Contractors who renew overhead power lines need a light pilot line carried over the towers without sending climbers up. We want a multirotor drone that lifts the line, flies it over tower after tower while the pilot watches a forward picture, and drops it on command.

We are a small precision-engineering shop and build each aircraft to one contractor's order. We cannot work carbon laminate, and large moulding tools would never pay back. Crews keep the drone in a van far from us, so packs and blades are changed beside the tower. They already own the battery packs, and their lines end in a welded steel ring.

| Target | Value |
|---|---|
| Volume | 20 a year |
| Cost to build | about €6,000 |
| Payload | 3 kg |
| Line's ring | 3 mm wire, 17 mm eye |
| Drop | within 1 s, under up to 60 N of line pull; must not open if power fails |
| Battery | 22.2 V, 16 Ah, 88 x 210 x 62 mm, 2.05 kg, XT90-S plug |
| Flight with full payload | at least 12 min |
| Mass ready to fly, without line | at most 7.5 kg |
| Size in flight | at most 1.6 m tip to tip, 650 mm high |
| Width stowed, between wheel arches | at most 1.2 m |
| Free height under the hanging ring, landed | at least 200 mm |
| Ground | stands on a 15° slope |
| One motor stopped | comes down under control |
| Handling | 30 N push on nose or mast |
| Radio and picture | 1 km |
| Weather | light rain |
| Field service | pack without tools; blade with one key |

## Design

### What the line job asks

I budget 6.9 kg ready to fly. With 3 kg of payload the weight is 9.9 x 9.81 = 97 N. For climbing and gusts I want about twice that, 192 N. It also covers a snagged line: 68 N of aircraft plus 60 N of pull is 128 N.

### How many rotors

Each layout is sized at the 1.6 m limit, with 50 mm between discs.

| Rotors | Disc diameter | Total disc area | One motor stopped |
|---|---|---|---|
| 4 | 633 mm | 1.26 m² | falls |
| 6 | 500 mm | 1.18 m² | four balanced rotors remain |
| 8 | 407 mm | 1.04 m² | flies on |

Four rotors fail the safety target. Eight need two more motors, arms and controllers, and have less disc area. I take six at 32 N each. If one stops and its opposite is shut down, four give 128 N against 97 N. The two beside the stopped one turn the same way, so levelling the aircraft also yaws it. The flight controller must let the heading go and keep the aircraft level while it turns.

Stock 18-inch folding blades make a 448 mm disc. With motors 500 mm from the centre, the discs clear each other by 52 mm and the span is 1,448 mm. In the same hub the 20-inch size would need about 550 mm arms and span about 1,600 mm, which leaves no margin.

### Getting it into the van

The open span does not fit between the wheel arches. Folding arms would put six locking hinges and the motor leads in the most heavily bent part of the frame. Folding the blades inward leaves only the pods, 1,063 mm across, so the arms stay rigid.

Each blade turns on a 4 mm shoulder screw held at both ends, in a 7075 yoke and top plate. At 6,300 rpm a 14 g blade, centred about 100 mm out, pulls 0.014 x 0.1 x 660² = 610 N. In double shear that is 24 MPa. Bending between its seats governs, at about 140 MPa; even soft stainless yields only at 210.

### Motor against propeller

Ideal power for 32 N through one disc is 294 W. At an assumed propeller efficiency of 65%, that is 450 W, or 0.69 N m at 6,300 rpm. Loaded hover needs 0.35 N m. A 46 x 8 mm stator at 340 rpm/V gives 0.5 N m rated and 0.8 N m peak, so it drives the propeller directly. Two 695 bearings carry the shaft, and a lip over the upper one takes the thrust.

For the whole aircraft, loaded hover needs 635 W ideally. At 50% overall efficiency it draws 57 A. With 2 A for electronics, 80% of the pack lasts about 13 minutes.

### Arms into the hub

Each arm is a stock 25 x 23 mm carbon tube. At the outer clamp's face it carries 32 N x 393 mm = 12.6 N m, or 29 MPa. The tip rises about 1.8 mm, taking 70 GPa. Aluminium tube of that size would add 0.2 kg over six arms.

Two split clamps, 32 mm apart, hold each root and see 398 and 430 N. Dowels set the arm's place and tilt. The loaded arm's first mode is near 37 Hz. Rotors hover at 62 Hz or more and pass through it mainly while spinning up or down.

The hub plates are 2 mm 7075 sheet, lasered in-house. Carbon would save about 0.19 kg but would have to be bought ready cut. The mass limit allows the aluminium, and the cost aim decides for it.

### Dropping the ring

An electromagnet would drop the line when power fails. A hook needs a latch that opens under the same pull. I use a 4 mm pin across a 9 mm pocket, drawn by a servo through an 8.5 mm crank and a 30 mm link.

- **Force:** at friction 0.5 in ring and guides, 2 x 0.5 x 60 = 60 N. Once the pin's tip has left the far finger, the ring hangs beyond the bushes, which can raise this to about 87 N. Over a greatest lever of 8.8 mm that is 0.77 N m, against 1 N m rated.
- **Time:** 112° at 300°/s takes 0.37 s.
- **Holding:** shut, crank and link stand at dead centre, so a push on the pin has next to no lever on the unpowered servo, and its gear friction holds the rest.
- **Letting go:** the fingers are 20 mm wide, so the 17 mm eye cannot hook over one.

### Pack, legs and ground

The pack lies on a tray under the hub, between bent-up lugs and under two straps. The front lugs stand 6 mm above its pad, so it lifts 8 mm and slides out forward.

The legs leave 222 mm under the hanging ring. The mast's top is 586 mm up, and with the pack out only 4.85 kg or 47.6 N is left to hold the aircraft down. Skids 332 mm apart, under steep struts, would tip at a push of 47.6 x 166/586 = 13 N there. To stand 30 N they must be 2 x 30 x 586/47.6 = 739 mm apart. The struts therefore lean out by 41° and set them 800 mm apart, which stands 47.6 x 400/586 = 32 N, or 46 N with the pack in. From front to rear the skids reach 840 mm, because tubes and struts bend and twist that way and let the centre of mass move by up to 20 mm. With that centre about 360 mm up, the aircraft tips sideways at atan(400/360) = 48°. The wide stance costs 0.12 kg. The width must be checked again once the aircraft is weighed.

### Leads and heading

The pack feeds a distribution board through an anti-spark plug and a current sensor. One pair and one signal lead run inside each arm to a 40 A controller in the pod, whose finned cover cools it.

The compass needs distance from the supply pair. At 59 A and 14 mm spacing the pair makes up to 15 µT at the dome's top, but 5 µT at the mast's top, against the earth's 50 µT. The flight controller stands on four soft dampers at 20 Hz. The whip antennas hang behind the struts, below the metal hub. They lean with the struts, which costs about 2.4 dB against an upright antenna on the ground.

### Materials and processes

At 20 a year, printed nylon needs no tools and allows hollow shells with bosses built in. The arm clamps, milled in the largest numbers, are plain blocks with straight holes.

| Pieces | Material | Process |
|---|---|---|
| Hub plates, controller deck | 7075-T6 | laser |
| Tray | 5052-H32 | laser, bent |
| Root and rail clamps, leg blocks, pod covers, motor mounts, release body | 6061-T6 | milled |
| Propeller hubs, release crank | 7075-T6 | milled; the crank's spline broached |
| Motor bases, bells, mast foot | 6061-T6 | turned, milled |
| Spacers, posts, shaft sleeves | 6061-T6 | turned |
| Rotor rings; shafts; release pin | S235; 420; 303 | turned; shafts also hardened and ground |
| Rails, skids | 6061-T6 tube | sawn |
| Canopy, hood, pods, tees, camera and compass cases | PA12 | printed |
| Link, blade washers | acetal | laser |
| Gasket, pads | foam, EPDM | laser |
| Skid caps | EPDM | moulded; one small tool serves all four |
| Circuit boards | FR4 | etched, soldered |
| Arm tubes, struts, blades, stators, servo, radios | – | bought |

### Building and servicing

Motors are built and balanced first, then pods and arms. The distribution board, the tray with its release and the legs go on the lower plate, in that order. Each arm is laid on its dowel and bolted down before the next. Upper plate, electronics and canopy follow, then propellers and pack. One screw with a 2 mm key frees a blade. Changing an arm is slow: canopy and upper plate must come off, and the plate alone has 24 screws.

### Check against the brief

| Target | Verdict |
|---|---|
| 20 a year | tooling suits it: the only moulding tool is a small one; shop hours to be worked out |
| Cost | not costed, to be priced before release; served by lasered plates, printed shells, stock tubes and blades |
| 3 kg payload | met by calculation: thrust is about twice the loaded weight |
| Ring and drop | 0.37 s and 0.77 N m calculated; release with the line trailing to be tested |
| Holds without power | dead centre and gear friction hold it; under vibration to be tested |
| Battery | met: 92 mm between the posts' feet, 211 mm between the lugs, 111 mm up to the plate; XT90-S socket |
| 12 min | not shown: about 13 calculated, or 12.5 with the skids' drag in the wash, on an assumed efficiency; to be tested, loaded hover may draw 64 A at most |
| 7.5 kg | 6.9 estimated; to be weighed |
| Size in flight | met: 1,448 and 586 mm |
| Stowed width | met: 1,063 mm |
| 200 mm under ring | met: 222 mm |
| 15° slope | met: about 48° |
| One motor stopped | missed for now: enough thrust, at 0.52 N m a motor against 0.5 rated, but yaw control is poor and heading cannot be held; landing on four rotors is still to be worked out and flown |
| 30 N push | not yet sure: tips at 46 N, with the pack out at 32 N; if it weighs under 4.5 kg without pack, the skids must go wider; mast about 200 MPa at its stem's flat, against 240 at yield; mast and nose fixing to be tested |
| 1 km radio and picture | both to be tested |
| Light rain | gasket, grommets and pod drains; the bay is open below, to be tested |
| Field service | met: straps and plug open by hand, a blade with one 2 mm key |

Weak spots that stay open:

- The open pin's tip ends only 0.24 mm inside its finger, so the servo's end position must be set with care. An error of 2° uses that up, so the pin must be 0.5 mm shorter.
- Full power draws 180 A, the main plug's peak rating, so it is for short bursts only. The flight controller must be set to hold the draw to the plug's steady 90 A after 5 s above it, which slows a long climb. That still gives 129 N, barely a snagged line's 128 N, so a line that stays caught must be dropped. Loaded hover on four rotors needs 72 A.
- The thin rotor rings saturate and cost some torque. If a motor on the stand falls short of 0.69 N m, they must be thicker.
- A landing on one end of a skid puts 68 N x 395 mm = 27 N m, or about 160 MPa, into its tube, so a hard one bends it. A stiffer tube has to be chosen before release.
- Standing on its caps, each skid would sag about 3 mm, with 17 N on each 380 mm free end. Its printed tee is only 2 mm up, so on hard, flat ground the tees touch and wear. Caps of 31 mm instead of 27 would keep them clear.
- The skids rock on their struts at about 20 Hz, and their free ends ring near 65 Hz, within the rotors' hover speeds. Balanced rotors should stir them little; to be tested with the stiffer tube, which must ring above hover speed.
- The skids stand in the side rotors' wash, which takes 1 to 2 N of lift and up to half a minute of flight.

Open point, not yet in the model that follows:

- Landing on four rotors: how the flight controller shuts down the opposite rotor, lets the heading go and stays level has to be worked out and flown. This holds up release.

design.py (build123d, millimetres) builds the pieces and their assembly, and ends with product, the parts list, where each made piece names the folder of its shop programs. Its other words: bodies: what moves as one, the first standing still; joins: how the copies of a body hold; joints: a tree, each at 0 in the pose drawn; holds_by: the pair that keeps a setting, or hand, or load; stops: copies that meet at the end of a range; loops: pins that close a linkage; followers: pushed along until they touch; cables: drawn only; order: each copy with the way it comes from, and how far; show: about six seconds of the product at work; comes_out: pulls right out; carries: the load of its use; yearly: how many are made in a year; spec: the ratings, loads, sizes and flows of such a product; drives: what moves each axis; tools: tool points with their payload; balances: it walks, flies, swims or balances. Part 1 of 3:

FILE: design.py
import math
from functools import cache

from build123d import *


# ---- Layout. The nose points to -y; arm 0 points to +x and the others follow anticlockwise.
ARMS = 6
ARM_ANGLES = [k * 360 / ARMS for k in range(ARMS)]
ROTOR_NAMES = ["mid left", "rear left", "rear right", "mid right", "front right", "front left"]
PROP_ANGLES = [93, 91, 90, 92, 94, 89]  # each propeller at rest, against its arm
ARM_Z = 400
MOTOR_R = 500
TUBE_D = 25
TUBE_WALL = 1  # arms and struts are stock carbon tube, 25 x 23
M3_CLEAR, M4_CLEAR, TAPPING_CLEAR, TAPPING_PILOT = 3.4, 4.5, 2.4, 1.7
PITCH = {2: 0.4, 2.5: 0.45, 3: 0.5, 4: 0.7, 8: 0.75}
INSERT_D, INSERT_L, POST_THREAD = 4, 5, 8
LEAD_IN, PRINT_PLAY, SEAT_WASHER_T, TAPPING_L = 0.3, 0.4, 0.5, 9.5

# ---- Hub
PLATE_GAP = 30
PLATE_T = 2
LOWER_R = 122
UPPER_R, UPPER_FLATS, UPPER_OPENING_R = 114.5, 226, 57
LOWER_TOP, UPPER_Z = ARM_Z - PLATE_GAP / 2, ARM_Z + PLATE_GAP / 2
LOWER_Z, UPPER_TOP = LOWER_TOP - PLATE_T, UPPER_Z + PLATE_T
CLAMP_RADII = (70, 102)  # two split clamps on each arm
CLAMP_L, CLAMP_W, CLAMP_BOLT_Y, CLAMP_SLIT = 40, 10, 16.5, 0.6
CAP_STEP_Y, CAP_STEP_H, CAP_SCREW_Y = 13.3, 3.5, 10  # the clamp bolts' heads lie under the upper plate, which has its own screws
DOWEL_D, DOWEL_SEAT_D, DOWEL_TUBE_D, DOWEL_PLATE_D, DOWEL_L = 3, 2.98, 3.1, 3.2, (8, 4)  # both locate their clamp; the long one also clocks and stops the tube
LEG_SCREW_R = sum(CLAMP_RADII) / 2
SPACER_R, SPACER_D, SPACER_SPIGOT_D = 110, 8, 6
SPACER_ANGLES = (30, 80, 100, 150, 210, 260, 280, 330)
WINDOW_ANGLES, WINDOW_R, WINDOW_SIZE = (210, 270, 330), 88, (26, 34)  # lightening windows
GROMMET_D, GROMMET_BORE, GROMMET_PANEL = 12, 4, 2  # each hole passes its lead's plug; a split grommet then closes it
SERVO_LEAD_AT, COAX_AT = (46.5, 27), (89, 29)  # cable ways through the plates

# ---- Arm and pod; x runs outward from the motor's axis, z up from the tube's
TUBE_START, TUBE_END_X = 62, -34
TUBE_L = MOTOR_R + TUBE_END_X - TUBE_START
POD_R, POD_FOOT_R, POD_BOTTOM, POD_SHOULDER, POD_TOP, POD_TOP_R = 31.5, 28, -12, 3.5, 12, 25.5
POD_ROOM_R, POD_DECK_Z, MOTOR_Z, DECK_RELIEF = 26.5, 8, 11, 0.2
MOUNT_D, MOUNT_FLANGE_D, MOUNT_FLANGE_T, MOUNT_FLAT_X, MOUNT_BORE, BOND = 31, 40, 1.5, 14.5, 10, 0.15
POD_TAIL = [(-10, 57, -11.5, 9, 9), (-32, 39, -14, 14, 12), (-48, 30.2, -15.1, 15.1, 14.9)]  # x, width, bottom, top, corner
SLEEVE_D, SLEEVE_SPLIT, SLEEVE_END, SLEEVE_SLIT = 30, -48, -82, 0.6
EAR_X, EAR_Y, EAR_D, EAR_T, EAR_DEPTH = (-57, -72), 18, 8.5, 7, 10
LOCK_X, LOCK_SEAT_Z = -70, 17
COVER_T, COVER_PILOT, COVER_FIN_H, COVER_SCREW_R = 1.5, 1.5, 2.5, 23.5
COVER_SCREW_ANGLES, COVER_PLINTH = (0, 120, 240), (41, 26)
FIN_Y, FIN_W, FIN_L, RIB_W = (-15.5, -9, 9, 15.5), 2, 18, 7
DRAIN_AT, DRAIN_D = (11, 20), 2.4
ESC_SIZE, ESC_SCREW_X = (30, 24, 5), 18

# ---- Motor; z from the base's underside
MOTOR_D, MOTOR_PILOT_D, BASE_FLOOR, BASE_RIM, BASE_WALL, BASE_CONE = 54, 48, 4.5, 10.3, 1.5, 4
MOTOR_BOLT_R = 12.5  # four M3 on the usual 25 mm circle
PHASE_X, PHASE_WAY, PHASE_SLOT = 18, (11, 4), (13.5, 6.5)
INLET_ANGLES, INLET_R, INLET_WINDOW, INLET_H = (60, 120, 180, 240, 300), 22, (12, 6), 3.5  # cooling air enters under the base's rim
BEARING_BORE, BEARING_D, BEARING_W, BEARING_RING_D, BEARING_TOP = 5, 13, 4, 7.6, 19  # 695
JOURNAL_D, FIXED_SEAT_D, FLOATING_SEAT_D = 5.003, 12.985, 13.01  # k5; N7 for the upper bearing, which locates; H7 for the lower, which floats
PRELOAD_D, PRELOAD_BORE, PRELOAD_H, PRELOAD_FREE = 12.8, 10.4, 1, 2  # the wave spring under the lower bearing
POST_D, POST_SHOULDER_D, POST_LIP_D, POST_TOP, POST_FLAT_X = 17, 20, 11, 20, 7.9  # the flat clocks the stator
STATOR_D, STATOR_Z, STATOR_H, TEETH = 46, 11, 8, 12
MAGNETS, MAGNET_T, MAGNET_ARC, SPACING_ARC, SPACING_H = 14, 2, 20, 5.2, 2  # teeth on the bell space the magnets
RING_BORE, RING_H = 51, 10
BELL_D, BELL_Z, BELL_TOP, BELL_SKIN = 55, STATOR_Z + RING_H, 26, 2.5
BELL_BOSS_D, BELL_CORE_D, BELL_HUB_D, BELL_VENT_R, BELL_VENT_D = 22, 23, 7, 9, 2
BELL_VENT_ANGLES = (60, 90, 120, 240, 270, 300)
FAN_Z, FAN_R, FAN_W, OUTLET_Z = 22, (14.5, 21.3), 5, 22.4  # radial channels throw the air out through the seam over the ring
SEAT_Z, SEAT_SCREW_X, PILOT_D, PILOT_H = 26.5, 6, 7, 2.5  # propeller seat: two M3 at 12 mm and a pilot
SHAFT_PRESS, SHAFT_THREAD, SLEEVE_BORE = 0.015, 7, 5.1
SHAFT_END = 0.3  # short of the lower bearing's face, so that the end screw clamps bell, rings and sleeve to the head
STATOR_SEAT_D, BELL_SPIGOT_D, BELL_SPIGOT_WALL, BELL_EDGE = POST_D - 0.04, RING_BORE - 0.06, 1.5, 1  # seats with room for their bond

# ---- Propeller; z from the seat, blade sizes from its pivot
PIVOT_X, PIVOT_D, PIVOT_L, PIVOT_SEAT_D = 19, 4, 10, 4.05
HUB_W, HUB_END_R, HUB_WAIST_X = 15, 5, 11
YOKE_T, ROOT_T, WASHER_T, WASHER_D, HUB_PLATE_T = 6, 4.5, 0.5, 10, 2.4
WAVE_D, WAVE_T, WAVE_GAP = 9, 0.5, 0.7  # a DIN 137 wave washer gives each blade its folding friction
ROOT_R = 7
ROOT_PAD = [(0, -ROOT_R), (10, -ROOT_R), (23, -5), (23, 5), (10, ROOT_R), (0, ROOT_R)]
BLOCK_X = PIVOT_X - ROOT_R - 0.2
HUB_PLATE_Z = YOKE_T + WAVE_GAP + ROOT_T + 2 * WASHER_T  # the hub screws clamp the top plate to the block
PIVOT_PILOT = YOKE_T + PIVOT_L - HUB_PLATE_Z - HUB_PLATE_T  # the pivot's shoulder is tightened on the floor of this seat
HUB_SLOT, HUB_SLOT_DEPTH, HUB_SCREW_HOLE_D, PIVOT_HOLE_D, PILOT_DEPTH = (29, 10), 1.2, 3.2, 4.1, PILOT_H + 0.5
# station, leading y, trailing y, leading z, trailing z, thickness
BLADE_ROOT = [(9, 5.6, -5.6, 0.2, -0.6, 2.8), (18, 8.4, -9.5, 0.7, -3, 3), (27.5, 10.2, -15.4, 1.2, -5.6, 3.2), (37, 11, -22, 1.6, -8, 3.4)]
BLADE_SPAN = [BLADE_ROOT[-1], (76, 11, -18.8, 1.5, -5.3, 3), (115, 10.4, -15.6, 1.4, -3.1, 2.6), (154, 9.2, -12.8, 1.3, -1.8, 2.2), (193, 7.4, -10.4, 1.2, -0.9, 1.8)]
BLADE_TIP = [BLADE_SPAN[-1], (200, 6.1, -9.6, 1.1, -0.7, 1.6), (205, 2.6, -7, 0.8, -0.3, 1.4)]
BLADE_CAMBER, BLADE_EDGE = 0.035, 0.7

# ---- Canopy and nose; heights above the floor
DOME = [(121.5, 404), (117, 424), (111.5, 444), (104.5, 463), (94, 478), (76, 490), (48, 498.5), (0, 502)]  # radius, height
DOME_WALL = 2
FACET_AT, FACET_LEAN = (107.5, 448), 17  # a flat on each flank
CREST_R, CREST_W, CREST_BOSS_R, CREST_H = 31, 8, 15, 1.5
GASKET_T, GASKET_FITTED, GASKET_R = 2, 1.3, 107
LEDGE_Z = UPPER_TOP + GASKET_FITTED
BUTTON_Y, BUTTON_Z, BUTTON_D, BUTTON_PANEL = 110, 456, 8, 3  # arming button at the rear
CAMERA_Y, CAMERA_Z, CAMERA_L, CAMERA_BACK_T, CAMERA_LUG_T = -166, 437, 36, 2, 6
CAMERA_FACE = [(47.5, 18), (52, 1), (42, -22)]  # half outline about the lamps' height
LAMP_X, LAMP_D, LAMP_L, LENS_D, LENS_DROP, CAMERA_SIDE = 34, 20, 16, 14, 3, 19
CAMERA_SEATS = [(-LAMP_X, 0, LAMP_L + 2), (0, -LENS_DROP, CAMERA_SIDE + 6), (LAMP_X, 0, LAMP_L + 2)]  # x, z, depth of its back
CAMERA_SLEEVE_D, CAMERA_VENT, CAMERA_VENT_PITCH, CAMERA_VENT_X, CAMERA_PROP_Z = 15, (12, 2), 4, 17, -15
CAMERA_BACK_SCREWS = [(x, z) for x in (-17, 17) for z in (12, -16)]
HOOD_FRONT, COWL_BACK, HOOD_BACK, HOOD_WALL = -158, -122, -84, 2.2
COWL_OUTLINE = [(49.5, 458), (55, 438), (51.5, 429)]  # round the camera housing
RAMP_OUTLINES = [(45.5, 457.8), (45.5, 437)], [(53, 472.5), (53, 420)]  # from the cowl's top up to the dome
NOSE_LEADS = [(-LAMP_X, -107), (0, -112), (LAMP_X, -107)]  # grommets in the dome, under the hood
HOOD_SCREW_X, HOOD_SCREW_Y, HOOD_SEAT_Z = 29, -116, 465.5
DOME_SCREW_Y, DOME_SEAT_Z, TONGUE_Z, TONGUE_W, TONGUE_T = -85, 477.5, 466.5, 70, 7

# ---- Mast
MAST_Y, MAST_Z, FOOT_D, FOOT_TIP_D, FOOT_L = 32, 503, 11, 6, 48
FOOT_SUNK, FOOT_FLAT_Y, FOOT_THREAD = 3, 3.5, 12  # a flat at each end keeps the compass on the nose's heading
STEM_D, STEM_FLAT_Y, STEM_FLAT_L, KEY_PLAY = 4, 1, 10, 0.1
PUCK_D, PUCK_Z, PUCK_SPLIT, PUCK_TOP, PUCK_STEM, PUCK_WALL = 61, 572, 8.5, 14, 13, 1.5
PUCK_SCREW_R, PUCK_SCREW_ANGLES, PUCK_SEAT_Z, PUCK_BOSS_Z = 24, (90, 210, 330), 2.4, 5
PUCK_LEAD_AT, DOME_LEAD_AT, DOME_LEAD_Z, MAST_LEAD_D, MAST_PAD_D = (-4.5, 11), (-13, 50), 495.5, 2, 36
PUCK_FLOOR, RECEIVER_SIDE, NEST_H = 2.6, 32, 2
MAST_L = PUCK_Z - 1 - MAST_Z
FOOT_OUTLINE = [(FOOT_D / 2, -FOOT_SUNK), (FOOT_D / 2, 6), (FOOT_TIP_D / 2, FOOT_L), (STEM_D / 2, FOOT_L + 2), (STEM_D / 2, MAST_L)]

# ---- Legs; z runs up the strut from the skid's axis
SKID_X, SKID_D, SKID_WALL, SKID_L, LEG_LEAN = 400, 16, 1, 840, 41  # wide enough to stand a 30 N push on the mast's top with the pack out
CAP_D, CAP_L, CAP_DEPTH, CAP_RIBS, CAP_GROOVE, CAP_STRETCH = 27, 35, 26, 4, 1.3, 0.8
SKID_Z = CAP_D / 2
LEG_L = (LOWER_Z - SKID_Z) / math.cos(math.radians(LEG_LEAN))
LEG_TOP_X = SKID_X - LEG_L * math.sin(math.radians(LEG_LEAN))
TEE_SLEEVE_D, TEE_SLEEVE_L, TEE_COLLAR_D, TEE_SPIGOT_L, TEE_CORE_D = 23, 50, 27, 35, 14
STRUT_L, SOCKET_FLOOR, SOCKET_MOUTH, SOCKET_D, SOCKET_FLATS, SOCKET_BOLT_Z, SOCKET_BOLT_D = 450, -16, -52, 31, 29, -38, 4.1
STRUT_Z = LEG_L + SOCKET_FLOOR - STRUT_L
FLANGE_X, FLANGE_W, FLANGE_T, SOCKET_BORE, SOCKET_CORE_D, SOCKET_TOP = (-21, 28), 42, 8, TUBE_D + 0.1, 20, 20  # the socket's top is cut off along the plate
CLIP_Z, CLIP_H, ANTENNA_Y, ANTENNA_D, ANTENNA_L = 318, 16, 19, 6, 110

# ---- Tray, battery, rails
BATTERY_SIZE, BATTERY_Z, BATTERY_RECESS = (88, 210, 62), 272, 4
PAD_T, TRAY_T = 1, 2
TRAY_TOP = BATTERY_Z - PAD_T
TRAY_Z = TRAY_TOP - TRAY_T
TRAY_END, STOP_Y, TRAY_BEND_R = 102, BATTERY_SIZE[1] / 2 + 0.5, 2
TRAY_OUTLINE = [(47, -TRAY_END), (47, -68), (72, -56), (72, 88), (47, 88), (47, TRAY_END)]  # half
BATTERY_STOPS = [(-23, -1, 10, 5), (23, -1, 10, 5), (0, 1, 40, 14)]  # lugs bent up at the pack's ends: x, end, width, straight height
TRAY_POST_AT, TRAY_POST_D, POST_FOOT_D, POST_FOOT_H = (55, 47), 6, 18, 3.5
POST_FOOT_OUTLINE = [(POST_FOOT_D / 2, 0), (POST_FOOT_D / 2, 2), (TRAY_POST_D / 2 + 1, POST_FOOT_H)]
TRAY_POST_L = LOWER_Z - TRAY_TOP - POST_FOOT_H
TRAY_LEAD_AT = (56, 77)
STRAP_Y, STRAP_W, STRAP_T = (-86, 75), 12, 1.2
STRAP_SLOTS = (6, 2.5)  # widths: an open notch holds the front strap, a closed slot the rear one
RAIL_X, RAIL_D, RAIL_WALL, RAIL_Y, HANGER_Y = 58, 10, 1, (-28, 70), (-20, 62)
HANGER_H, RAIL_CAP_H, RAIL_CLAMP_L, RAIL_CLAMP_W, RAIL_BOLT_X = 10, 8, 26, 10, 9
RAIL_Z = TRAY_Z - HANGER_H

# ---- Line release
RELEASE_Y, RELEASE_BASE_Z, RELEASE_CLAMP_Y = 8, -8, -8
RELEASE_OUTLINE = [(-71, -14), (74, -14), (74, 20), (18, 20), (18, 10), (-23, 10), (-35, -2), (-71, -2)]
FINGERS, FINGER_W, FINGER_Z = [(-23, -17), (-8, 12)], 20, -24  # the long one guides the open pin; the ring swings free between them, and its eye is too small to hook on them
FINGER_CORNER, FINGER_EDGE, FINGER_HOLE_D = 2.5, 2, 4.2
BUSH_D, BUSH_L, BUSH_PRESS = 5.5, 4, 0.02
POCKET_X = (FINGERS[0][1] + FINGERS[1][0]) / 2
PIN_D, PIN_PLAY, PIN_Z, PIN_TIP, PIN_EYE_X, PIN_HEAD_D, PIN_HEAD_L, PIN_FLAT_Y = 4, 0.08, -18.5, -20.5, 17.5, 8, 9, 2
CRANK_R, CRANK_T, CRANK_Y, CRANK_SWING, LINK_L, LINK_T, LINK_W = 8.5, 4, 5, 112, 30, 2.5, 6
SERVO_X = PIN_EYE_X + LINK_L + CRANK_R
SERVO_SIZE, SERVO_Y, SERVO_EAR_Y, SERVO_HOLES, SERVO_OFFSET = (40, 36.5, 20), 11.5, 20, (48, 10), 10  # standard servo
SERVO_POST, SPLINE_D, SPLINE_HOLE_D, SPLINE_TEETH = (7.7, 8), 5.9, 5.94, 25
LINE_RING_R, LINE_RING_WIRE = 10, 3

# ---- Avionics. All of it
BOARD_SPACER_L, BOARD_SPACER_D = 8, 6
PDB_R, PDB_T, PDB_TAB, PDB_HOLES, PLUG_R, PLUG_H, PLUG_PITCH = 45, 2, (44, 55), 30.5, 32, 24, 7.2
PDB_Z = LOWER_TOP + BOARD_SPACER_L
MAIN_X, MAIN_PAD_Y, MAIN_WIRE_D, AUX_X, SOLDER_HOLE_D = 7, 47.5, 6.5, (-3, -8), 4.5
MAIN_Z = PDB_Z + PDB_T + MAIN_WIRE_D / 2
SENSOR_X, SENSOR_Y, INLET_Y, INLET_SIZE, INLET_PITCH = 6, 84, 108, (21.5, 20, 10.5), 11  # XT90
REG_SIZE, REG_T, REG_Y = (76, 42), 1.6, 79
REG_Z = UPPER_TOP + BOARD_SPACER_L
REG_HOLES = [(-10, -17), (10, -17), (-28, 6), (28, 6)]
PLUG_SERIES = {"XH": (2.5, 4.9, 5.8, 9.8), "PH": (2, 3.9, 4.5, 8)}  # JST: pitch, width beyond the outer poles, depth, mated height
# x, y, series, poles, piece: no plug fits a socket of another voltage
REG_PLUGS = {"supply": (-15, 16.5, "XH", 2, "Supply connector-1"), "video": (0, 16.5, "XH", 4, "Board connector-1"), "control": (15, 16.5, "XH", 5, "Control connector-1"),
             "servo": (30, 16.5, "XH", 3, "Servo connector-1"), "lamp 1": (-30, -16.5, "PH", 2, "Lamp connector-1"), "lamp 2": (30, -16.5, "PH", 2, "Lamp connector-2"),
             "camera": (0, -16.5, "PH", 3, "Camera connector-1")}
DECK_POST_AT, DECK_POST_L, DAMPER_D, DAMPER_H, DAMPER_WALL, DECK_T = (59, 34), 25, 14, 12, 0.8, 2
DECK_Z = UPPER_TOP + DECK_POST_L + DAMPER_H
FC_SIZE, FC_PORT_PITCH, PORT_SIZE = (44, 70, 14), (14, 13), (9, 6, 3)
RADIO_R, RADIO_ANGLES, RADIO_SIZE = 90, (146, 34), (20, 34, 10)
VTX_Y, VTX_SIZE = -80, (36, 36, 11)

ON_FLOOR = (Align.CENTER, Align.CENTER, Align.MIN)
HANGING = (Align.CENTER, Align.CENTER, Align.MAX)
CUT = Mode.SUBTRACT


def polar(radius, angle):
    return radius * math.cos(math.radians(angle)), radius * math.sin(math.radians(angle))


def corners(x, y):
    return [(x, y), (-x, y), (-x, -y), (x, -y)]


def both_sides(half):
    """The whole outline from its +x half."""
    return half + [(-x, y) for x, y in reversed(half)]


def arm_point(angle, along, across):
    place = (Rot(0, 0, angle) * Pos(along, across)).position
    return place.X, place.Y


CLAMP_BOLTS = [arm_point(a, r, y) for a in ARM_ANGLES for r in CLAMP_RADII for y in (-CLAMP_BOLT_Y, CLAMP_BOLT_Y)]
CLAMP_NUTS = [(x, y) for x, y in CLAMP_BOLTS if abs(y) > CLAMP_L]  # the side arms' bolts go into the leg blocks
CLAMP_DOWELS = [arm_point(a, r, 0) for a in ARM_ANGLES for r in CLAMP_RADII]
UPPER_SCREWS = [arm_point(a, r, y) for a in ARM_ANGLES for r in CLAMP_RADII for y in (-CAP_SCREW_Y, CAP_SCREW_Y)]
LEG_SCREWS = [(x, y) for x in (LEG_SCREW_R, -LEG_SCREW_R) for y in (-CLAMP_BOLT_Y, CLAMP_BOLT_Y)]
SPACERS = [polar(SPACER_R, a) for a in SPACER_ANGLES]
COAX_HOLES = [COAX_AT, (-COAX_AT[0], COAX_AT[1])]
PDB_POSTS = corners(PDB_HOLES / 2, PDB_HOLES / 2)
REG_POSTS = [(x, REG_Y + y) for x, y in REG_HOLES]
MOTOR_BOLTS = [polar(MOTOR_BOLT_R, 45 + 90 * k) for k in range(4)]
COVER_SCREWS = [polar(COVER_SCREW_R, a) for a in COVER_SCREW_ANGLES]
EARS = [(x, y) for x in EAR_X for y in (-EAR_Y, EAR_Y)]
HANGERS = [(x, y) for x in (-RAIL_X, RAIL_X) for y in HANGER_Y]
HANGER_BOLTS = [(x + dx, y) for x, y in HANGERS for dx in (-RAIL_BOLT_X, RAIL_BOLT_X)]
RELEASE_BOLTS = [(x + dx, RELEASE_CLAMP_Y) for x in (-RAIL_X, RAIL_X) for dx in (-RAIL_BOLT_X, RAIL_BOLT_X)]
SERVO_SCREWS = [(SERVO_X - SERVO_OFFSET + x, PIN_Z + z) for x, z in corners(SERVO_HOLES[0] / 2, SERVO_HOLES[1] / 2)]
LEG_BOLTS = [(r - LEG_TOP_X, y) for r in (CLAMP_RADII[0], LEG_SCREW_R, CLAMP_RADII[1]) for y in (-CLAMP_BOLT_Y, CLAMP_BOLT_Y)]
BELL_VENTS = [polar(BELL_VENT_R, a) for a in BELL_VENT_ANGLES]
PUCK_SCREWS = [polar(PUCK_SCREW_R, a) for a in PUCK_SCREW_ANGLES]
FC_PORTS = [(i * FC_PORT_PITCH[0], j * FC_PORT_PITCH[1]) for i in (-1, 0, 1) for j in (-2, -1, 0, 1, 2)]


# ---------------------------------------------------------------- shared features
def half_section(points):
    """The half section (radius, z) of a round piece."""
    with BuildSketch(Plane.XZ) as sketch:
        Polygon(*points, align=None)
    return sketch.sketch


def sleeve_section(bore, outside, z0, z1, edge=LEAD_IN):
    r, R = bore / 2, outside / 2
    return half_section([(r, z0), (R - edge, z0), (R, z0 + edge), (R, z1 - edge), (R - edge, z1), (r, z1)])


def drilled_depth(d, thread):
    return thread + 3 * PITCH[d] + 0.5


def tapped_hole(d, thread):
    """A blind tapped hole down from z = 0, with its drilled end and point."""
    core, deep = (d - PITCH[d]) / 2, drilled_depth(d, thread)
    with BuildPart() as hole:
        revolve(half_section([(0, 0), (d / 2, 0), (d / 2, -thread), (core, -thread), (core, -deep), (0, -deep - core * math.tan(math.radians(20)))]), Axis.Z)
    return hole.part


def insert_hole(depth=INSERT_L + 1.5):
    """A heat-set insert's seat down from z = 0, with room for the screw's tip."""
    with BuildPart() as hole:
        Cylinder(INSERT_D / 2, INSERT_L, align=HANGING)
        Cylinder(M3_CLEAR / 2, depth, align=HANGING)
    return hole.part


def tube(d, wall, length):
    with BuildPart() as part:
        with BuildSketch():
            Circle(d / 2)
            Circle(d / 2 - wall, mode=CUT)
        extrude(amount=length)
    return part.part


def saddle(length, width, height, bore, bolt_at, hole):
    """Half a split clamp: the tube lies along y on the origin, and the back is at z = height."""
    with BuildPart() as part:
        with BuildSketch(Plane.XZ):
            with Locations((0, CLAMP_SLIT / 2)):
                Rectangle(length, height - CLAMP_SLIT / 2, align=(Align.CENTER, Align.MIN))
            Circle(bore / 2, mode=CUT)
        extrude(amount=width / 2, both=True)
        chamfer(part.edges().filter_by(Axis.Y).filter_by(lambda e: abs(e.center().X) > length / 2 - 0.01), 0.4)
        with Locations((-bolt_at, 0, height), (bolt_at, 0, height)):
            Hole(hole / 2)
    return part.part


# ---------------------------------------------------------------- hub
def make_lower_plate():
    with BuildPart() as part:
        Cylinder(LOWER_R, PLATE_T, align=ON_FLOOR)
        with BuildSketch():
            with Locations([Rot(0, 0, a) * Pos(WINDOW_R, 0) for a in WINDOW_ANGLES]):
                RectangleRounded(*WINDOW_SIZE, 8)
        extrude(amount=PLATE_T, mode=CUT)
        with Locations(CLAMP_BOLTS + LEG_SCREWS + corners(*TRAY_POST_AT) + PDB_POSTS):
            Hole(M3_CLEAR / 2)
        with Locations(CLAMP_DOWELS):
            Hole(DOWEL_PLATE_D / 2)
        with Locations(SPACERS):
            Hole(SPACER_SPIGOT_D / 2)
        with Locations(SERVO_LEAD_AT, *COAX_HOLES):
            Hole(GROMMET_D / 2)
    return part.part


def upper_outline():
    """Round, with a flat under each flank of the canopy."""
    with BuildSketch() as sketch:
        Circle(UPPER_R)
        Rectangle(UPPER_FLATS, 2 * LOWER_R, mode=Mode.INTERSECT)
    return sketch.sketch


def make_upper_plate():
    with BuildPart() as part:
        extrude(upper_outline(), PLATE_T)
        Hole(UPPER_OPENING_R)
        with Locations(UPPER_SCREWS + corners(*DECK_POST_AT) + REG_POSTS):
            Hole(M3_CLEAR / 2)
        with Locations(SPACERS):
            Hole(SPACER_SPIGOT_D / 2)
        with Locations(COAX_HOLES):
            Hole(GROMMET_D / 2)
    return part.part


def make_root_clamp():  # the lower half
    with BuildPart() as part:
        add(saddle(CLAMP_L, CLAMP_W, PLATE_GAP / 2, TUBE_D, CLAMP_BOLT_Y, M3_CLEAR))
        Hole(DOWEL_SEAT_D / 2)
    return part.part


def make_root_cap():  # the upper half, tapped M3 for the upper plate
    with BuildPart() as part:
        add(saddle(CLAMP_L, CLAMP_W, PLATE_GAP / 2, TUBE_D, CLAMP_BOLT_Y, M3_CLEAR))
        with Locations([Rot(0, 0, a) * Pos(CAP_STEP_Y, 0, PLATE_GAP / 2) for a in (0, 180)]):
            Box(CLAMP_L, CLAMP_W, CAP_STEP_H, align=(Align.MIN, Align.CENTER, Align.MAX), mode=CUT)
        with Locations((-CAP_SCREW_Y, 0), (CAP_SCREW_Y, 0)):
            Hole(1.5)
    return part.part


def spacer_outline():
    """Spigots enter both plates; the upper one also limits the gasket's squeeze."""
    r, R, low, high = SPACER_SPIGOT_D / 2 - 0.05, SPACER_D / 2, -PLATE_T + 0.3, PLATE_GAP + PLATE_T + GASKET_FITTED
    return [(r - LEAD_IN, low), (r, low + LEAD_IN), (r, 0), (R, 0), (R, PLATE_GAP), (r, PLATE_GAP), (r, high - LEAD_IN), (r - LEAD_IN, high)]


def make_plate_spacer():
    outline = spacer_outline()
    with BuildPart() as part:
        revolve(half_section([(M3_CLEAR / 2, outline[0][1]), *outline, (M3_CLEAR / 2, outline[-1][1])]), Axis.Z)
    return part.part


def make_board_spacer():  # tapped M3 right through
    with BuildPart() as part:
        revolve(sleeve_section(3, BOARD_SPACER_D, 0, BOARD_SPACER_L), Axis.Z)
    return part.part


def make_inlet_holder():  # rides on the two rear spacers and takes the battery socket
    w, l, h = INLET_SIZE
    x, y = polar(SPACER_R, SPACER_ANGLES[1])
    with BuildPart() as part:
        with BuildSketch():
            with Locations((0, y)):
                SlotCenterToCenter(2 * x, SPACER_D + 4)
        extrude(amount=PLATE_GAP - PRINT_PLAY)
        with Locations((-x, y), (x, y)):
            Hole(SPACER_D / 2 + 0.2)
        with Locations((0, y, MAIN_Z - LOWER_TOP)):
            Box(w + PRINT_PLAY, l, h + PRINT_PLAY, mode=CUT)
    return part.part


def post(length):
    with BuildPart() as part:
        revolve(sleeve_section(0, TRAY_POST_D, 0, length), Axis.Z)
        with Locations(Pos(0, 0, length), Rot(180, 0, 0)):
            add(tapped_hole(3, POST_THREAD), mode=CUT)
    return part.part


def make_deck_post():
    return post(DECK_POST_L)


def make_controller_deck():
    with BuildPart() as part:
        with BuildSketch() as outline:
            Rectangle(FC_SIZE[0] + 2, FC_SIZE[1] + 2)
            for x, y in corners(*DECK_POST_AT):
                SlotCenterPoint((x / 2, y / 2), (x, y), 12)
            fillet([v for v in outline.vertices() if abs(v.X) < FC_SIZE[0]], 3)
        extrude(amount=DECK_T)
        with Locations(corners(*DECK_POST_AT)):
            Hole(M3_CLEAR / 2)
    return part.part


def make_distribution_board():
    with BuildPart() as part:
        with BuildSketch() as outline:
            Circle(PDB_R)
            Rectangle(*PDB_TAB, align=(Align.CENTER, Align.MIN))
            fillet([v for v in outline.vertices() if v.Y > 1], 2)
        extrude(amount=PDB_T)
        with Locations(PDB_POSTS):
            Hole(1.6)
        with Locations([arm_point(a, PLUG_R, s * PLUG_PITCH / 2) for a in ARM_ANGLES for s in (-1, 1)] + [(-MAIN_X, MAIN_PAD_Y), (MAIN_X, MAIN_PAD_Y)]):
            Hole(SOLDER_HOLE_D / 2)
    return part.part


def make_regulator_board():
    with BuildPart() as part:
        with BuildSketch():
            RectangleRounded(*REG_SIZE, 2)
        extrude(amount=REG_T)
        with Locations(REG_HOLES):
            Hole(1.6)
    return part.part


# ---------------------------------------------------------------- arm and pod
def make_arm_tube():
    with BuildPart() as part:
        add(tube(TUBE_D, TUBE_WALL, TUBE_L))
        with Locations(Plane.YZ * Pos(0, TUBE_L + LOCK_X - TUBE_END_X)):  # takes the tip of the pod's locking screw
            Cylinder(TAPPING_CLEAR / 2, TUBE_D, align=ON_FLOOR, mode=CUT)
        with Locations(Plane.YZ * Pos(0, CLAMP_RADII[0] - TUBE_START)):  # and the dowel of the inner root clamp
            Cylinder(DOWEL_TUBE_D / 2, TUBE_D, align=HANGING, mode=CUT)
    return part.part


def flatted(d, flat_x):
    """A circle with a flat on its +x side."""
    with BuildSketch() as sketch:
        Circle(d / 2)
        with Locations((flat_x, 0)):
            Rectangle(d, d, align=(Align.MIN, Align.CENTER), mode=CUT)
    return sketch.sketch


def make_pod():
    with BuildPart() as part:
        with BuildSketch(Plane.XZ) as bowl:
            Polygon((0, POD_BOTTOM), (POD_FOOT_R + 1, POD_BOTTOM), (POD_R, POD_BOTTOM + 5), (POD_R, POD_SHOULDER), (POD_TOP_R, POD_TOP), (0, POD_TOP), align=None)
            fillet(bowl.vertices().group_by(Axis.X)[-1].sort_by(Axis.Y)[0], 8)
        revolve(axis=Axis.Z)
        for x, width, bottom, top, corner in POD_TAIL:
            with BuildSketch(Plane.YZ.offset(x)):
                with Locations((0, (top + bottom) / 2)):
                    RectangleRounded(width, top - bottom, corner)
        loft()
        # lower half of the tube clamp, with its four bosses
        with BuildSketch(Plane.YZ.offset(SLEEVE_SPLIT)):
            Circle(SLEEVE_D / 2)
            with Locations((0, -SLEEVE_SLIT / 2)):
                Rectangle(SLEEVE_D, SLEEVE_D, align=(Align.CENTER, Align.MIN), mode=CUT)
        extrude(amount=SLEEVE_END - SLEEVE_SPLIT)
        with BuildSketch(Plane.XY.offset(-SLEEVE_SLIT / 2)):
            with Locations([(x, 0) for x in EAR_X]):
                SlotCenterToCenter(2 * EAR_Y, EAR_D, rotation=90)
        extrude(amount=-EAR_DEPTH)
        with Locations([(x, y, -SLEEVE_SLIT / 2) for x, y in EARS]):
            add(insert_hole(EAR_DEPTH), mode=CUT)
        # tube seat with a lead-in, and the cable way behind its shoulder
        r, socket = TUBE_D / 2, (TUBE_D + PRINT_PLAY) / 2
        bore = half_section([(0, -20), (r - 3, -20), (r - 3, TUBE_END_X), (socket, TUBE_END_X), (socket, SLEEVE_SPLIT), (r, SLEEVE_SPLIT - 1), (r, SLEEVE_END + 0.6),
                             (r + 0.6, SLEEVE_END), (0, SLEEVE_END)])
        revolve(bore.rotate(Axis.Y, 90), Axis.X, mode=CUT)
        # motor seat, controller room and cover seat
        deck = MOTOR_Z - DECK_RELIEF
        revolve(half_section([(0, deck), (MOTOR_PILOT_D / 2 + 0.1, deck), (MOTOR_D / 2 + 1.2, MOTOR_Z + BASE_CONE), (MOTOR_D / 2 + 1.2, SLEEVE_D), (0, SLEEVE_D)]), Axis.Z, mode=CUT)
        revolve(half_section([(0, -SLEEVE_D), (POD_FOOT_R + 0.3, -SLEEVE_D), (POD_FOOT_R + 0.3, POD_BOTTOM), (POD_ROOM_R, POD_BOTTOM), (POD_ROOM_R, POD_DECK_Z - 3),
                              (POD_ROOM_R - 3, POD_DECK_Z), (0, POD_DECK_Z)]), Axis.Z, mode=CUT)
        with BuildSketch(Plane.XY.offset(POD_BOTTOM)):
            with Locations([Rot(0, 0, a) * Pos(COVER_SCREW_R, 0) for a in COVER_SCREW_ANGLES]):
                SlotCenterPoint((0.7, 0), (1.4, 0), 5)
        extrude(amount=POD_DECK_Z - POD_BOTTOM)
        with Locations([(x, y, POD_BOTTOM) for x, y in COVER_SCREWS]):
            Cylinder(TAPPING_PILOT / 2, TAPPING_L, align=ON_FLOOR, mode=CUT)
        with BuildSketch(Plane.XY.offset(deck)):  # a collar clocks the motor and lines its cable slot
            with Locations((PHASE_X, 0)):
                SlotOverall(*(size - PRINT_PLAY for size in PHASE_SLOT), rotation=90)
        extrude(amount=DECK_RELIEF + BASE_FLOOR + 0.5)
        with BuildSketch(Plane.XY.offset(POD_DECK_Z - 1)):
            add(flatted(MOUNT_D + 2 * BOND, MOUNT_FLAT_X + BOND))
            with Locations((PHASE_X, 0)):
                SlotOverall(*PHASE_WAY, rotation=90)
        extrude(amount=POD_TOP, mode=CUT)
    return part.part


def make_motor_mount():  # bonded in the pod's deck and proud of it, so that the motor's screws clamp metal only; z from the motor's underside
    with BuildPart() as part:
        extrude(flatted(MOUNT_D, MOUNT_FLAT_X), POD_DECK_Z - MOTOR_Z)
        with BuildSketch(Plane.XY.offset(POD_DECK_Z - MOTOR_Z)):
            add(flatted(MOUNT_FLANGE_D, MOUNT_FLAT_X))
        extrude(amount=-MOUNT_FLANGE_T)
        CounterBoreHole(MOUNT_BORE / 2, BEARING_D / 2 + 0.1, PRELOAD_H)
        with Locations(MOTOR_BOLTS):
            Hole(M3_CLEAR / 2)
    return part.part


def make_pod_cap():
    front = SLEEVE_SPLIT - 0.4
    with BuildPart() as part:
        with BuildSketch(Plane.YZ.offset(front)):
            Circle(SLEEVE_D / 2)
            with Locations((0, SLEEVE_SLIT / 2)):
                Rectangle(SLEEVE_D, SLEEVE_D, align=(Align.CENTER, Align.MAX), mode=CUT)
        extrude(amount=SLEEVE_END - front)
        with BuildSketch(Plane.XY.offset(SLEEVE_SLIT / 2)):
            with Locations([(x, 0) for x in EAR_X]):
                SlotCenterToCenter(2 * EAR_Y, EAR_D, rotation=90)
            with Locations(((front + SLEEVE_END) / 2, 0)):
                Rectangle(front - SLEEVE_END, SLEEVE_D + 3)
        extrude(amount=EAR_T)
        with Locations((LOCK_X, 0, LOCK_SEAT_Z)):
            Cylinder(3, 4, align=HANGING)
            Hole(TAPPING_PILOT / 2)
        with Locations(Plane.YZ):
            Cylinder(TUBE_D / 2, -2 * SLEEVE_END, mode=CUT)
        with Locations([(x, y, SLEEVE_SLIT / 2 + EAR_T) for x, y in EARS]):
            Hole(M3_CLEAR / 2)
    return part.part


def cover_fins():
    with BuildSketch() as sketch:
        SlotOverall(2 * ESC_SCREW_X + 5, RIB_W)
        with Locations([(0, y) for y in FIN_Y]):
            SlotOverall(FIN_L, FIN_W)
    return sketch.sketch


def make_pod_cover():  # the controller's heat sink
    with BuildPart() as part:
        Cylinder(POD_FOOT_R, COVER_T, align=HANGING)
        with BuildSketch():
            RectangleRounded(*COVER_PLINTH, 4)
        extrude(amount=COVER_PILOT)
        extrude(cover_fins(), -COVER_T - COVER_FIN_H)
        with Locations(COVER_SCREWS):
            Hole(TAPPING_CLEAR / 2)
        with Locations((-ESC_SCREW_X, 0), (ESC_SCREW_X, 0)):
            Hole(1)
        with Locations(DRAIN_AT):
            Hole(DRAIN_D / 2)
    return part.part


# ---------------------------------------------------------------- motor
def bearing_bore():
    """From the mouth, past the floating seat and the fixed one, to the lip."""
    floating, fixed, step = FLOATING_SEAT_D / 2, FIXED_SEAT_D / 2, BEARING_TOP - BEARING_W
    return [(floating + LEAD_IN, 0), (floating, LEAD_IN), (floating, step - 0.5), (fixed, step), (fixed, BEARING_TOP), (POST_LIP_D / 2, BEARING_TOP)]


def make_motor_base():
    R, c, seat = MOTOR_D / 2, LEAD_IN, STATOR_SEAT_D / 2
    with BuildPart() as part:
        revolve(half_section([(MOTOR_PILOT_D / 2, 0), (R, BASE_CONE), (R, BASE_RIM), (R - BASE_WALL, BASE_RIM), (R - BASE_WALL, BASE_FLOOR),
                              (POST_SHOULDER_D / 2, BASE_FLOOR), (POST_SHOULDER_D / 2, STATOR_Z), (seat, STATOR_Z), (seat, POST_TOP - c),
                              (seat - c, POST_TOP), (POST_LIP_D / 2, POST_TOP), *bearing_bore()[::-1]]), Axis.Z)
        with Locations((POST_FLAT_X, 0, STATOR_Z)):
            Box(POST_D, POST_D, POST_TOP, align=(Align.MIN, Align.CENTER, Align.MIN), mode=CUT)
        with Locations(MOTOR_BOLTS):
            Cylinder(1.5, BASE_FLOOR, align=ON_FLOOR, mode=CUT)
        inlets = [Rot(0, 0, a) * Pos(INLET_R, 0) for a in INLET_ANGLES]
        with BuildSketch():
            with Locations((PHASE_X, 0)):
                SlotOverall(*PHASE_SLOT, rotation=90)
            with Locations(inlets):
                SlotOverall(*INLET_WINDOW, rotation=90)
        extrude(amount=BASE_FLOOR, mode=CUT)
        with Locations(inlets):
            Box(R, INLET_WINDOW[0], INLET_H, align=(Align.MIN, Align.CENTER, Align.MIN), mode=CUT)
    return part.part


def make_shaft_sleeve():  # between the inner rings
    with BuildPart() as part:
        revolve(sleeve_section(SLEEVE_BORE, BELL_HUB_D, BEARING_W, BEARING_TOP - BEARING_W), Axis.Z)
    return part.part


def make_rotor_ring():
    with BuildPart() as part:
        revolve(sleeve_section(RING_BORE, MOTOR_D, STATOR_Z, BELL_Z), Axis.Z)
    return part.part


def make_bell():
    R, spigot, low = BELL_D / 2, BELL_SPIGOT_D / 2, BEARING_TOP - SPACING_H
    with BuildPart() as tooth:
        revolve(half_section([(spigot - BELL_SPIGOT_WALL, low), (spigot - LEAD_IN, low), (spigot, low + LEAD_IN), (spigot, BEARING_TOP), (spigot - BELL_SPIGOT_WALL, BEARING_TOP)]), Axis.Z, SPACING_ARC)
    with BuildPart() as part:
        revolve(half_section([(BEARING_BORE / 2, BEARING_TOP), (BELL_HUB_D / 2, BEARING_TOP), (BELL_HUB_D / 2, BELL_Z), (BELL_CORE_D / 2, BELL_Z), (BELL_CORE_D / 2, FAN_Z),
                              (spigot - BELL_SPIGOT_WALL, FAN_Z), (spigot - BELL_SPIGOT_WALL, BEARING_TOP), (spigot, BEARING_TOP), (spigot, BELL_Z),
                              (R, BELL_Z), (R, BELL_TOP - BELL_EDGE), (R - BELL_EDGE, BELL_TOP), (BELL_BOSS_D / 2, BELL_TOP), (BELL_BOSS_D / 2, SEAT_Z), (BEARING_BORE / 2, SEAT_Z)]), Axis.Z)
        with PolarLocations(0, MAGNETS, 180 / MAGNETS - SPACING_ARC / 2):
            add(tooth.part)
        for (inner, outer), top in ((FAN_R, BELL_TOP - BELL_SKIN), ((FAN_R[1], R), OUTLET_Z)):
            with BuildSketch(Plane.XY.offset(top)):
                with PolarLocations((inner + outer) / 2, MAGNETS):
                    SlotCenterToCenter(outer - inner, FAN_W)
            extrude(amount=low - top, mode=CUT)
        with Locations((-SEAT_SCREW_X, 0, SEAT_Z), (SEAT_SCREW_X, 0, SEAT_Z)):
            Hole(1.5)
        with Locations(BELL_VENTS):
            Hole(BELL_VENT_D / 2)
    return part.part


def shaft_outline(stock=0.0):
    r, seat, head, top = JOURNAL_D / 2 + stock, (BEARING_BORE + SHAFT_PRESS) / 2 + stock, PILOT_D / 2 - 0.03, SEAT_Z + PILOT_H
    return [(r - LEAD_IN - stock, SHAFT_END), (r, SHAFT_END + LEAD_IN + stock), (r, BEARING_TOP), (seat, BEARING_TOP + 0.5), (seat, SEAT_Z), (head, SEAT_Z), (head, top - LEAD_IN), (head - LEAD_IN, top)]


def make_motor_shaft():  # its head is the propeller's pilot
    with BuildPart() as part:
        revolve(half_section([(0, SHAFT_END), *shaft_outline(), (0, SEAT_Z + PILOT_H)]), Axis.Z)
        with Locations(Pos(0, 0, SHAFT_END) * Rot(180, 0, 0)):
            add(tapped_hole(3, SHAFT_THREAD), mode=CUT)
    return part.part


def make_stator_core():
    with BuildPart() as part:
        with BuildSketch(Plane.XY.offset(STATOR_Z)):
            Circle(STATOR_D / 2)
            Circle(STATOR_D / 2 - 1.4, mode=CUT)
            with PolarLocations(STATOR_D / 2, TEETH, 180 / TEETH):
                Rectangle(5, 2, mode=CUT)
            with PolarLocations(16.5, TEETH):
                Rectangle(11.5, 3.4)
            Circle(11.5)
            add(flatted(POST_D, POST_FLAT_X + 0.05), mode=CUT)
        extrude(amount=STATOR_H)
    return part.part


def make_stator_winding():
    with BuildPart() as coil:
        for r, width, rise in ((12.4, 6, 1.4), (21, 10, 2.4)):
            with BuildSketch(Plane.YZ.offset(r)):
                with Locations((0, STATOR_Z + STATOR_H / 2)):
                    RectangleRounded(width, STATOR_H + 2 * rise, rise + 0.5)
        loft()
        with Locations((16.5, 0, STATOR_Z)):
            Box(12, 3.4, STATOR_H, align=ON_FLOOR, mode=CUT)
    with BuildPart() as part:
        with PolarLocations(0, TEETH):
            add(coil.part)
        revolve(sleeve_section(2 * PHASE_X - 3, 2 * PHASE_X + 3, STATOR_Z - 3, STATOR_Z - 1), Axis.Z)  # links between the coils
    return part.part


def make_magnet():
    outer = RING_BORE / 2 - 0.03
    with BuildPart() as part:
        revolve(half_section([(outer - MAGNET_T, STATOR_Z), (outer, STATOR_Z), (outer, BEARING_TOP), (outer - MAGNET_T, BEARING_TOP)]), Axis.Z, MAGNET_ARC)
    return part.part


def make_preload_spring():
    return tube(PRELOAD_D, (PRELOAD_D - PRELOAD_BORE) / 2, PRELOAD_H)


def make_bearing_inner():
    return tube(BEARING_RING_D, (BEARING_RING_D - BEARING_BORE) / 2, BEARING_W)


def make_bearing_outer():
    with BuildPart() as part:
        revolve(sleeve_section(BEARING_RING_D + 0.4, BEARING_D, 0, BEARING_W), Axis.Z)
    return part.part


# ---------------------------------------------------------------- propeller
HUB_TAPER = math.degrees(math.acos((HUB_W / 2 - HUB_END_R) / (PIVOT_X - HUB_WAIST_X)))


def hub_outline():
    (ax, ay), (bx, by) = polar(HUB_W / 2, HUB_TAPER), polar(HUB_END_R, HUB_TAPER)
    with BuildSketch() as sketch:
        SlotCenterToCenter(2 * HUB_WAIST_X, HUB_W)
        Polygon(*both_sides([(HUB_WAIST_X + ax, -ay), (PIVOT_X + bx, -by), (PIVOT_X + bx, by), (HUB_WAIST_X + ax, ay)]), align=None)
        with Locations((-PIVOT_X, 0), (PIVOT_X, 0)):
            Circle(HUB_END_R)
    return sketch.sketch


def make_hub_yoke():
    with BuildPart() as part:
        extrude(hub_outline(), HUB_PLATE_Z)
        with Locations((-PIVOT_X, 0, YOKE_T), (PIVOT_X, 0, YOKE_T)):
            Box(2 * (PIVOT_X - BLOCK_X), HUB_W, HUB_PLATE_Z, align=ON_FLOOR, mode=CUT)
            CounterBoreHole(1.5, PIVOT_SEAT_D / 2, PIVOT_PILOT)
        with Locations((-SEAT_SCREW_X, 0), (SEAT_SCREW_X, 0)):
            Hole(HUB_SCREW_HOLE_D / 2)
        Cylinder(PILOT_D / 2, PILOT_DEPTH, align=ON_FLOOR, mode=CUT)
    return part.part


def make_hub_plate():
    with BuildPart() as part:
        extrude(hub_outline(), HUB_PLATE_T)
        with BuildSketch(Plane.XY.offset(HUB_PLATE_T)):
            SlotOverall(*HUB_SLOT)
        extrude(amount=-HUB_SLOT_DEPTH, mode=CUT)
        with Locations((-SEAT_SCREW_X, 0), (SEAT_SCREW_X, 0)):
            Hole(HUB_SCREW_HOLE_D / 2)
        with Locations((-PIVOT_X, 0), (PIVOT_X, 0)):
            Hole(PIVOT_SEAT_D / 2)
    return part.part


def make_blade_washer():
    return tube(WASHER_D, (WASHER_D - PIVOT_D - 0.3) / 2, WASHER_T)


def camber_point(row, t):
    """The point of a blade section's mean line at t of the chord."""
    _, lead_y, trail_y, lead_z, trail_z, _ = row
    return lead_y + (trail_y - lead_y) * t, lead_z + (trail_z - lead_z) * t + 4 * BLADE_CAMBER * (lead_y - trail_y) * t * (1 - t)


def aerofoil(row):
    def face_point(t, side):
        y, z = camber_point(row, t)
        return y, z + side * ((row[5] - BLADE_EDGE * 0.55) * 1.3 * math.sqrt(t) * (1 - t) + BLADE_EDGE / 2 * math.sqrt(t))

    stations = [(k / 6) ** 2 for k in range(1, 7)]
    points = [face_point(t, 1) for t in reversed(stations)] + [camber_point(row, 0)] + [face_point(t, -1) for t in stations]
    with BuildSketch(Plane.YZ.offset(row[0])) as sketch:
        with BuildLine():
            add(Edge.make_spline([Vector(*p) for p in points], parameters=list(range(len(points)))))
            Line(points[-1], points[0])
        make_face()
    return sketch.sketch


@cache
def make_blade_ccw():  # a stock folding blade; the steel bush moulded into its eye is drawn as one with it
    with BuildPart() as part:
        for rows in (BLADE_ROOT, BLADE_SPAN, BLADE_TIP):
            loft([aerofoil(row) for row in rows])
        with BuildSketch():
            Circle(ROOT_R)
            Polygon(*ROOT_PAD, align=None)
        extrude(amount=ROOT_T / 2, both=True)
        Hole(PIVOT_HOLE_D / 2)
    return part.part


def make_blade_cw():
    with BuildPart() as part:
        mirror(make_blade_ccw(), Plane.XZ)
    return part.part


# the blade folds until its root's flank meets a corner of the hub's block
BLOCK_CORNER = (PIVOT_X - BLOCK_X, math.sqrt((HUB_W / 2) ** 2 - (BLOCK_X - HUB_WAIST_X) ** 2))
FOLD = round(180 - math.degrees(math.atan2(BLOCK_CORNER[1], BLOCK_CORNER[0]) + math.asin(ROOT_R / math.hypot(*BLOCK_CORNER))), 1)

# ---------------------------------------------------------------- canopy, nose and mast
@cache
def dome(inset=0.0):
    """The canopy's skin, or what lies so far inside it."""
    skin = Edge.make_spline([Vector(r, z) for r, z in DOME], [Vector(-0.21, 1), Vector(-1, 0)])
    steps = [skin.param_at_point(Vector(*p)) if 0 < k < len(DOME) - 1 else float(k > 0) for k, p in enumerate(DOME)]
    points = [skin @ t + Vector(-(skin % t).Y, (skin % t).X) * inset for t in steps]
    with BuildPart() as part:
        with BuildSketch(Plane.XZ):
            with BuildLine():
                Spline(points, tangents=[skin % 0, skin % 1])
                low = DOME[0][1] - 2 * bool(inset)
                Polyline(points[-1], (0, low), *([(points[0].X, low)] if inset else []), points[0])
            make_face()
        revolve(axis=Axis.Z)
        for side in (-1, 1):
            nx, nz = polar(1, FACET_LEAN)
            flat = Plane((side * FACET_AT[0], 0, FACET_AT[1]), z_dir=(side * nx, 0, nz))
            split(bisect_by=flat.offset(-inset), keep=Keep.BOTTOM)
    return part.part


def make_canopy():
    top = DOME[-1][1]
    with BuildPart() as fittings:  # gasket ledge and bosses
        revolve(sleeve_section(2 * GASKET_R, 2 * LOWER_R, LEDGE_Z, LEDGE_Z + 2.5), Axis.Z)
        with Locations([Rot(0, 0, a) * Pos(SPACER_R, 0, LEDGE_Z) for a in SPACER_ANGLES]):
            Cylinder(4.5, 9, align=ON_FLOOR)
            Box(10, 9, 9, align=(Align.MIN, Align.CENTER, Align.MIN))
        with Locations([(x, DOME_SCREW_Y, TONGUE_Z) for x in (-HOOD_SCREW_X, HOOD_SCREW_X)]):
            Cylinder(5.5, 20, align=ON_FLOOR)
        with Locations((0, MAST_Y, top - 7)):
            Cylinder(MAST_PAD_D / 2, 8, align=ON_FLOOR)
        with Locations((0, BUTTON_Y, BUTTON_Z)):
            Cylinder(9.5, 16, rotation=(-90, 0, 0), align=HANGING)
        add(dome(DOME_WALL / 2), mode=Mode.INTERSECT)
    with BuildPart() as crest:
        revolve(sleeve_section(2 * (CREST_R - CREST_W), 2 * CREST_R, top - 2, top + CREST_H - 1, 0.6), Axis.Z)
        revolve(sleeve_section(0, 2 * CREST_BOSS_R, top - 1.5, top + CREST_H - 0.3, 0.6), Axis.Z)
        with Locations((0, MAST_Y, MAST_Z)):
            Cylinder(FOOT_D / 2 + 1.5, 4, align=HANGING)
        with Locations((*DOME_LEAD_AT, DOME_LEAD_Z)):  # level seat of the mast lead's grommet
            Cylinder(GROMMET_D / 2 + 2.5, GROMMET_PANEL, align=ON_FLOOR)
        with Locations([Pos(x, y, CAMERA_Z) * Rot(90, 0, 0) for x, y in NOSE_LEADS]):
            Cylinder(GROMMET_D / 2 + 3.5, 10)
    with BuildPart() as part:
        add(dome())
        add(dome(DOME_WALL), mode=CUT)
        add(fittings.part)
        add(crest.part)
        with Locations([Rot(0, 0, a) * Pos(LOWER_R, 0, ARM_Z) * Rot(0, 90, 0) for a in ARM_ANGLES]):
            Cylinder(TUBE_D / 2 + 1, 20, mode=CUT)
        with Locations([Pos(x, y, LEDGE_Z) * Rot(180, 0, 0) for x, y in SPACERS]):
            add(insert_hole(7.5), mode=CUT)
        # slot and screws for the hood's tongue, and the nose's three cable ways
        with Locations((0, DOME_SCREW_Y - 10, TONGUE_Z)):
            Box(TONGUE_W + 0.6, 34, TONGUE_T + 0.3, align=HANGING, mode=CUT)
        with Locations([(x, DOME_SCREW_Y, DOME_SEAT_Z) for x in (-HOOD_SCREW_X, HOOD_SCREW_X)]):
            Cylinder(3.1, 10, align=ON_FLOOR, mode=CUT)
            Hole(M3_CLEAR / 2, DOME_SEAT_Z - TONGUE_Z)
        with Locations([Pos(x, y, CAMERA_Z) * Rot(90, 0, 0) for x, y in NOSE_LEADS] + [Pos(*DOME_LEAD_AT, DOME_LEAD_Z + GROMMET_PANEL / 2)]):
            Hole(GROMMET_D / 2, 6)
            with Locations(Pos(0, 0, GROMMET_PANEL / 2), Rot(180, 0, 0) * Pos(0, 0, GROMMET_PANEL / 2)):
                Cylinder(GROMMET_D / 2 + 1.5, 6, align=ON_FLOOR, mode=CUT)
        # the mast's keyed seat
        with BuildSketch(Plane((0, MAST_Y, MAST_Z))):
            add(flatted(FOOT_D + 2 * KEY_PLAY, FOOT_FLAT_Y + KEY_PLAY), rotation=90)
        extrude(amount=-FOOT_SUNK, mode=CUT)
        with Locations((0, MAST_Y, MAST_Z)):
            Hole(M4_CLEAR / 2, 10)
        # the arming button's pad
        with Locations(Pos(0, BUTTON_Y, BUTTON_Z) * Rot(-90, 0, 0)):
            Cylinder(9, 7, align=HANGING)
            Cylinder(9, 5, align=ON_FLOOR, mode=CUT)
            with Locations((0, 0, -BUTTON_PANEL)):
                Cylinder(7.2, 15, align=HANGING, mode=CUT)
            Hole(BUTTON_D / 2 + 0.15, 5)
    return part.part


def make_canopy_gasket():  # stops spray at the rim; the bay is vented from below and its boards are varnished
    with BuildPart() as part:
        with BuildSketch():
            Circle(LOWER_R)
            Circle(GASKET_R, mode=CUT)
            with Locations(SPACERS):
                Circle(5.2)
            add(upper_outline(), mode=Mode.INTERSECT)
            with Locations(SPACERS):
                Circle(SPACER_SPIGOT_D / 2 + 0.1, mode=CUT)
        extrude(amount=GASKET_T)
    return part.part


def hood_section(y, outline, corner, inset=0.0):
    """With an inset: the room inside, which is open below."""
    (ax, az), *knee, (cx, cz) = outline
    with BuildSketch(Plane.XZ.offset(-y)) as sketch:
        Polygon(*both_sides([(cx - inset, cz - inset), *((x - inset, z) for x, z in knee), (ax - inset, az - inset)]), align=None)
        fillet(sketch.vertices().group_by(Axis.Y)[-1], max(corner - inset, 0.5))
    return sketch.sketch


def make_hood():  # its seam and screws are bedded in silicone sealant
    screws = [(x, HOOD_SCREW_Y) for x in (-HOOD_SCREW_X, HOOD_SCREW_X)]
    camera_top = CAMERA_Z + CAMERA_FACE[0][1]
    with BuildPart() as part:
        for inset, mode in ((0, Mode.ADD), (HOOD_WALL, CUT)):
            extrude(hood_section(HOOD_FRONT, COWL_OUTLINE, 5, inset), COWL_BACK - HOOD_FRONT - inset, dir=(0, 1, 0), mode=mode)
            loft([hood_section(y, outline, 1, inset) for y, outline in zip((HOOD_FRONT, HOOD_BACK), RAMP_OUTLINES)], mode=mode)
        add(dome(-PRINT_PLAY), mode=CUT)
        with Locations((0, HOOD_SCREW_Y + 6, TONGUE_Z - TONGUE_T)):  # tongue into the canopy
            Box(TONGUE_W, DOME_SCREW_Y + 5.5 - HOOD_SCREW_Y - 6, TONGUE_T - 0.5, align=(Align.CENTER, Align.MIN, Align.MIN))
        with Locations([(x, DOME_SCREW_Y, TONGUE_Z) for x, _ in screws]):
            Cylinder(4.5, 1, align=HANGING)
            add(insert_hole(TONGUE_T), mode=CUT)
        with Locations([(x, y, camera_top) for x, y in screws]):
            Cylinder(4.5, HOOD_SEAT_Z - camera_top - 0.8, align=ON_FLOOR)
        with Locations([(x, y, HOOD_SEAT_Z) for x, y in screws]):
            Cylinder(3.1, 5, align=ON_FLOOR, mode=CUT)
            Hole(M3_CLEAR / 2, HOOD_SEAT_Z - camera_top)
    return part.part


def camera_face(depth, inset=0.0):
    with BuildSketch(Plane.XZ.offset(-depth)) as sketch:
        Polygon(*both_sides(CAMERA_FACE[::-1]), align=None)
        fillet(sketch.vertices(), 4)
        if inset:
            offset(amount=-inset)
    return sketch.sketch


def from_behind(x, depth, z):
    """A place in the camera housing whose z points forward."""
    return Pos(x, depth, z) * Rot(90, 0, 0)
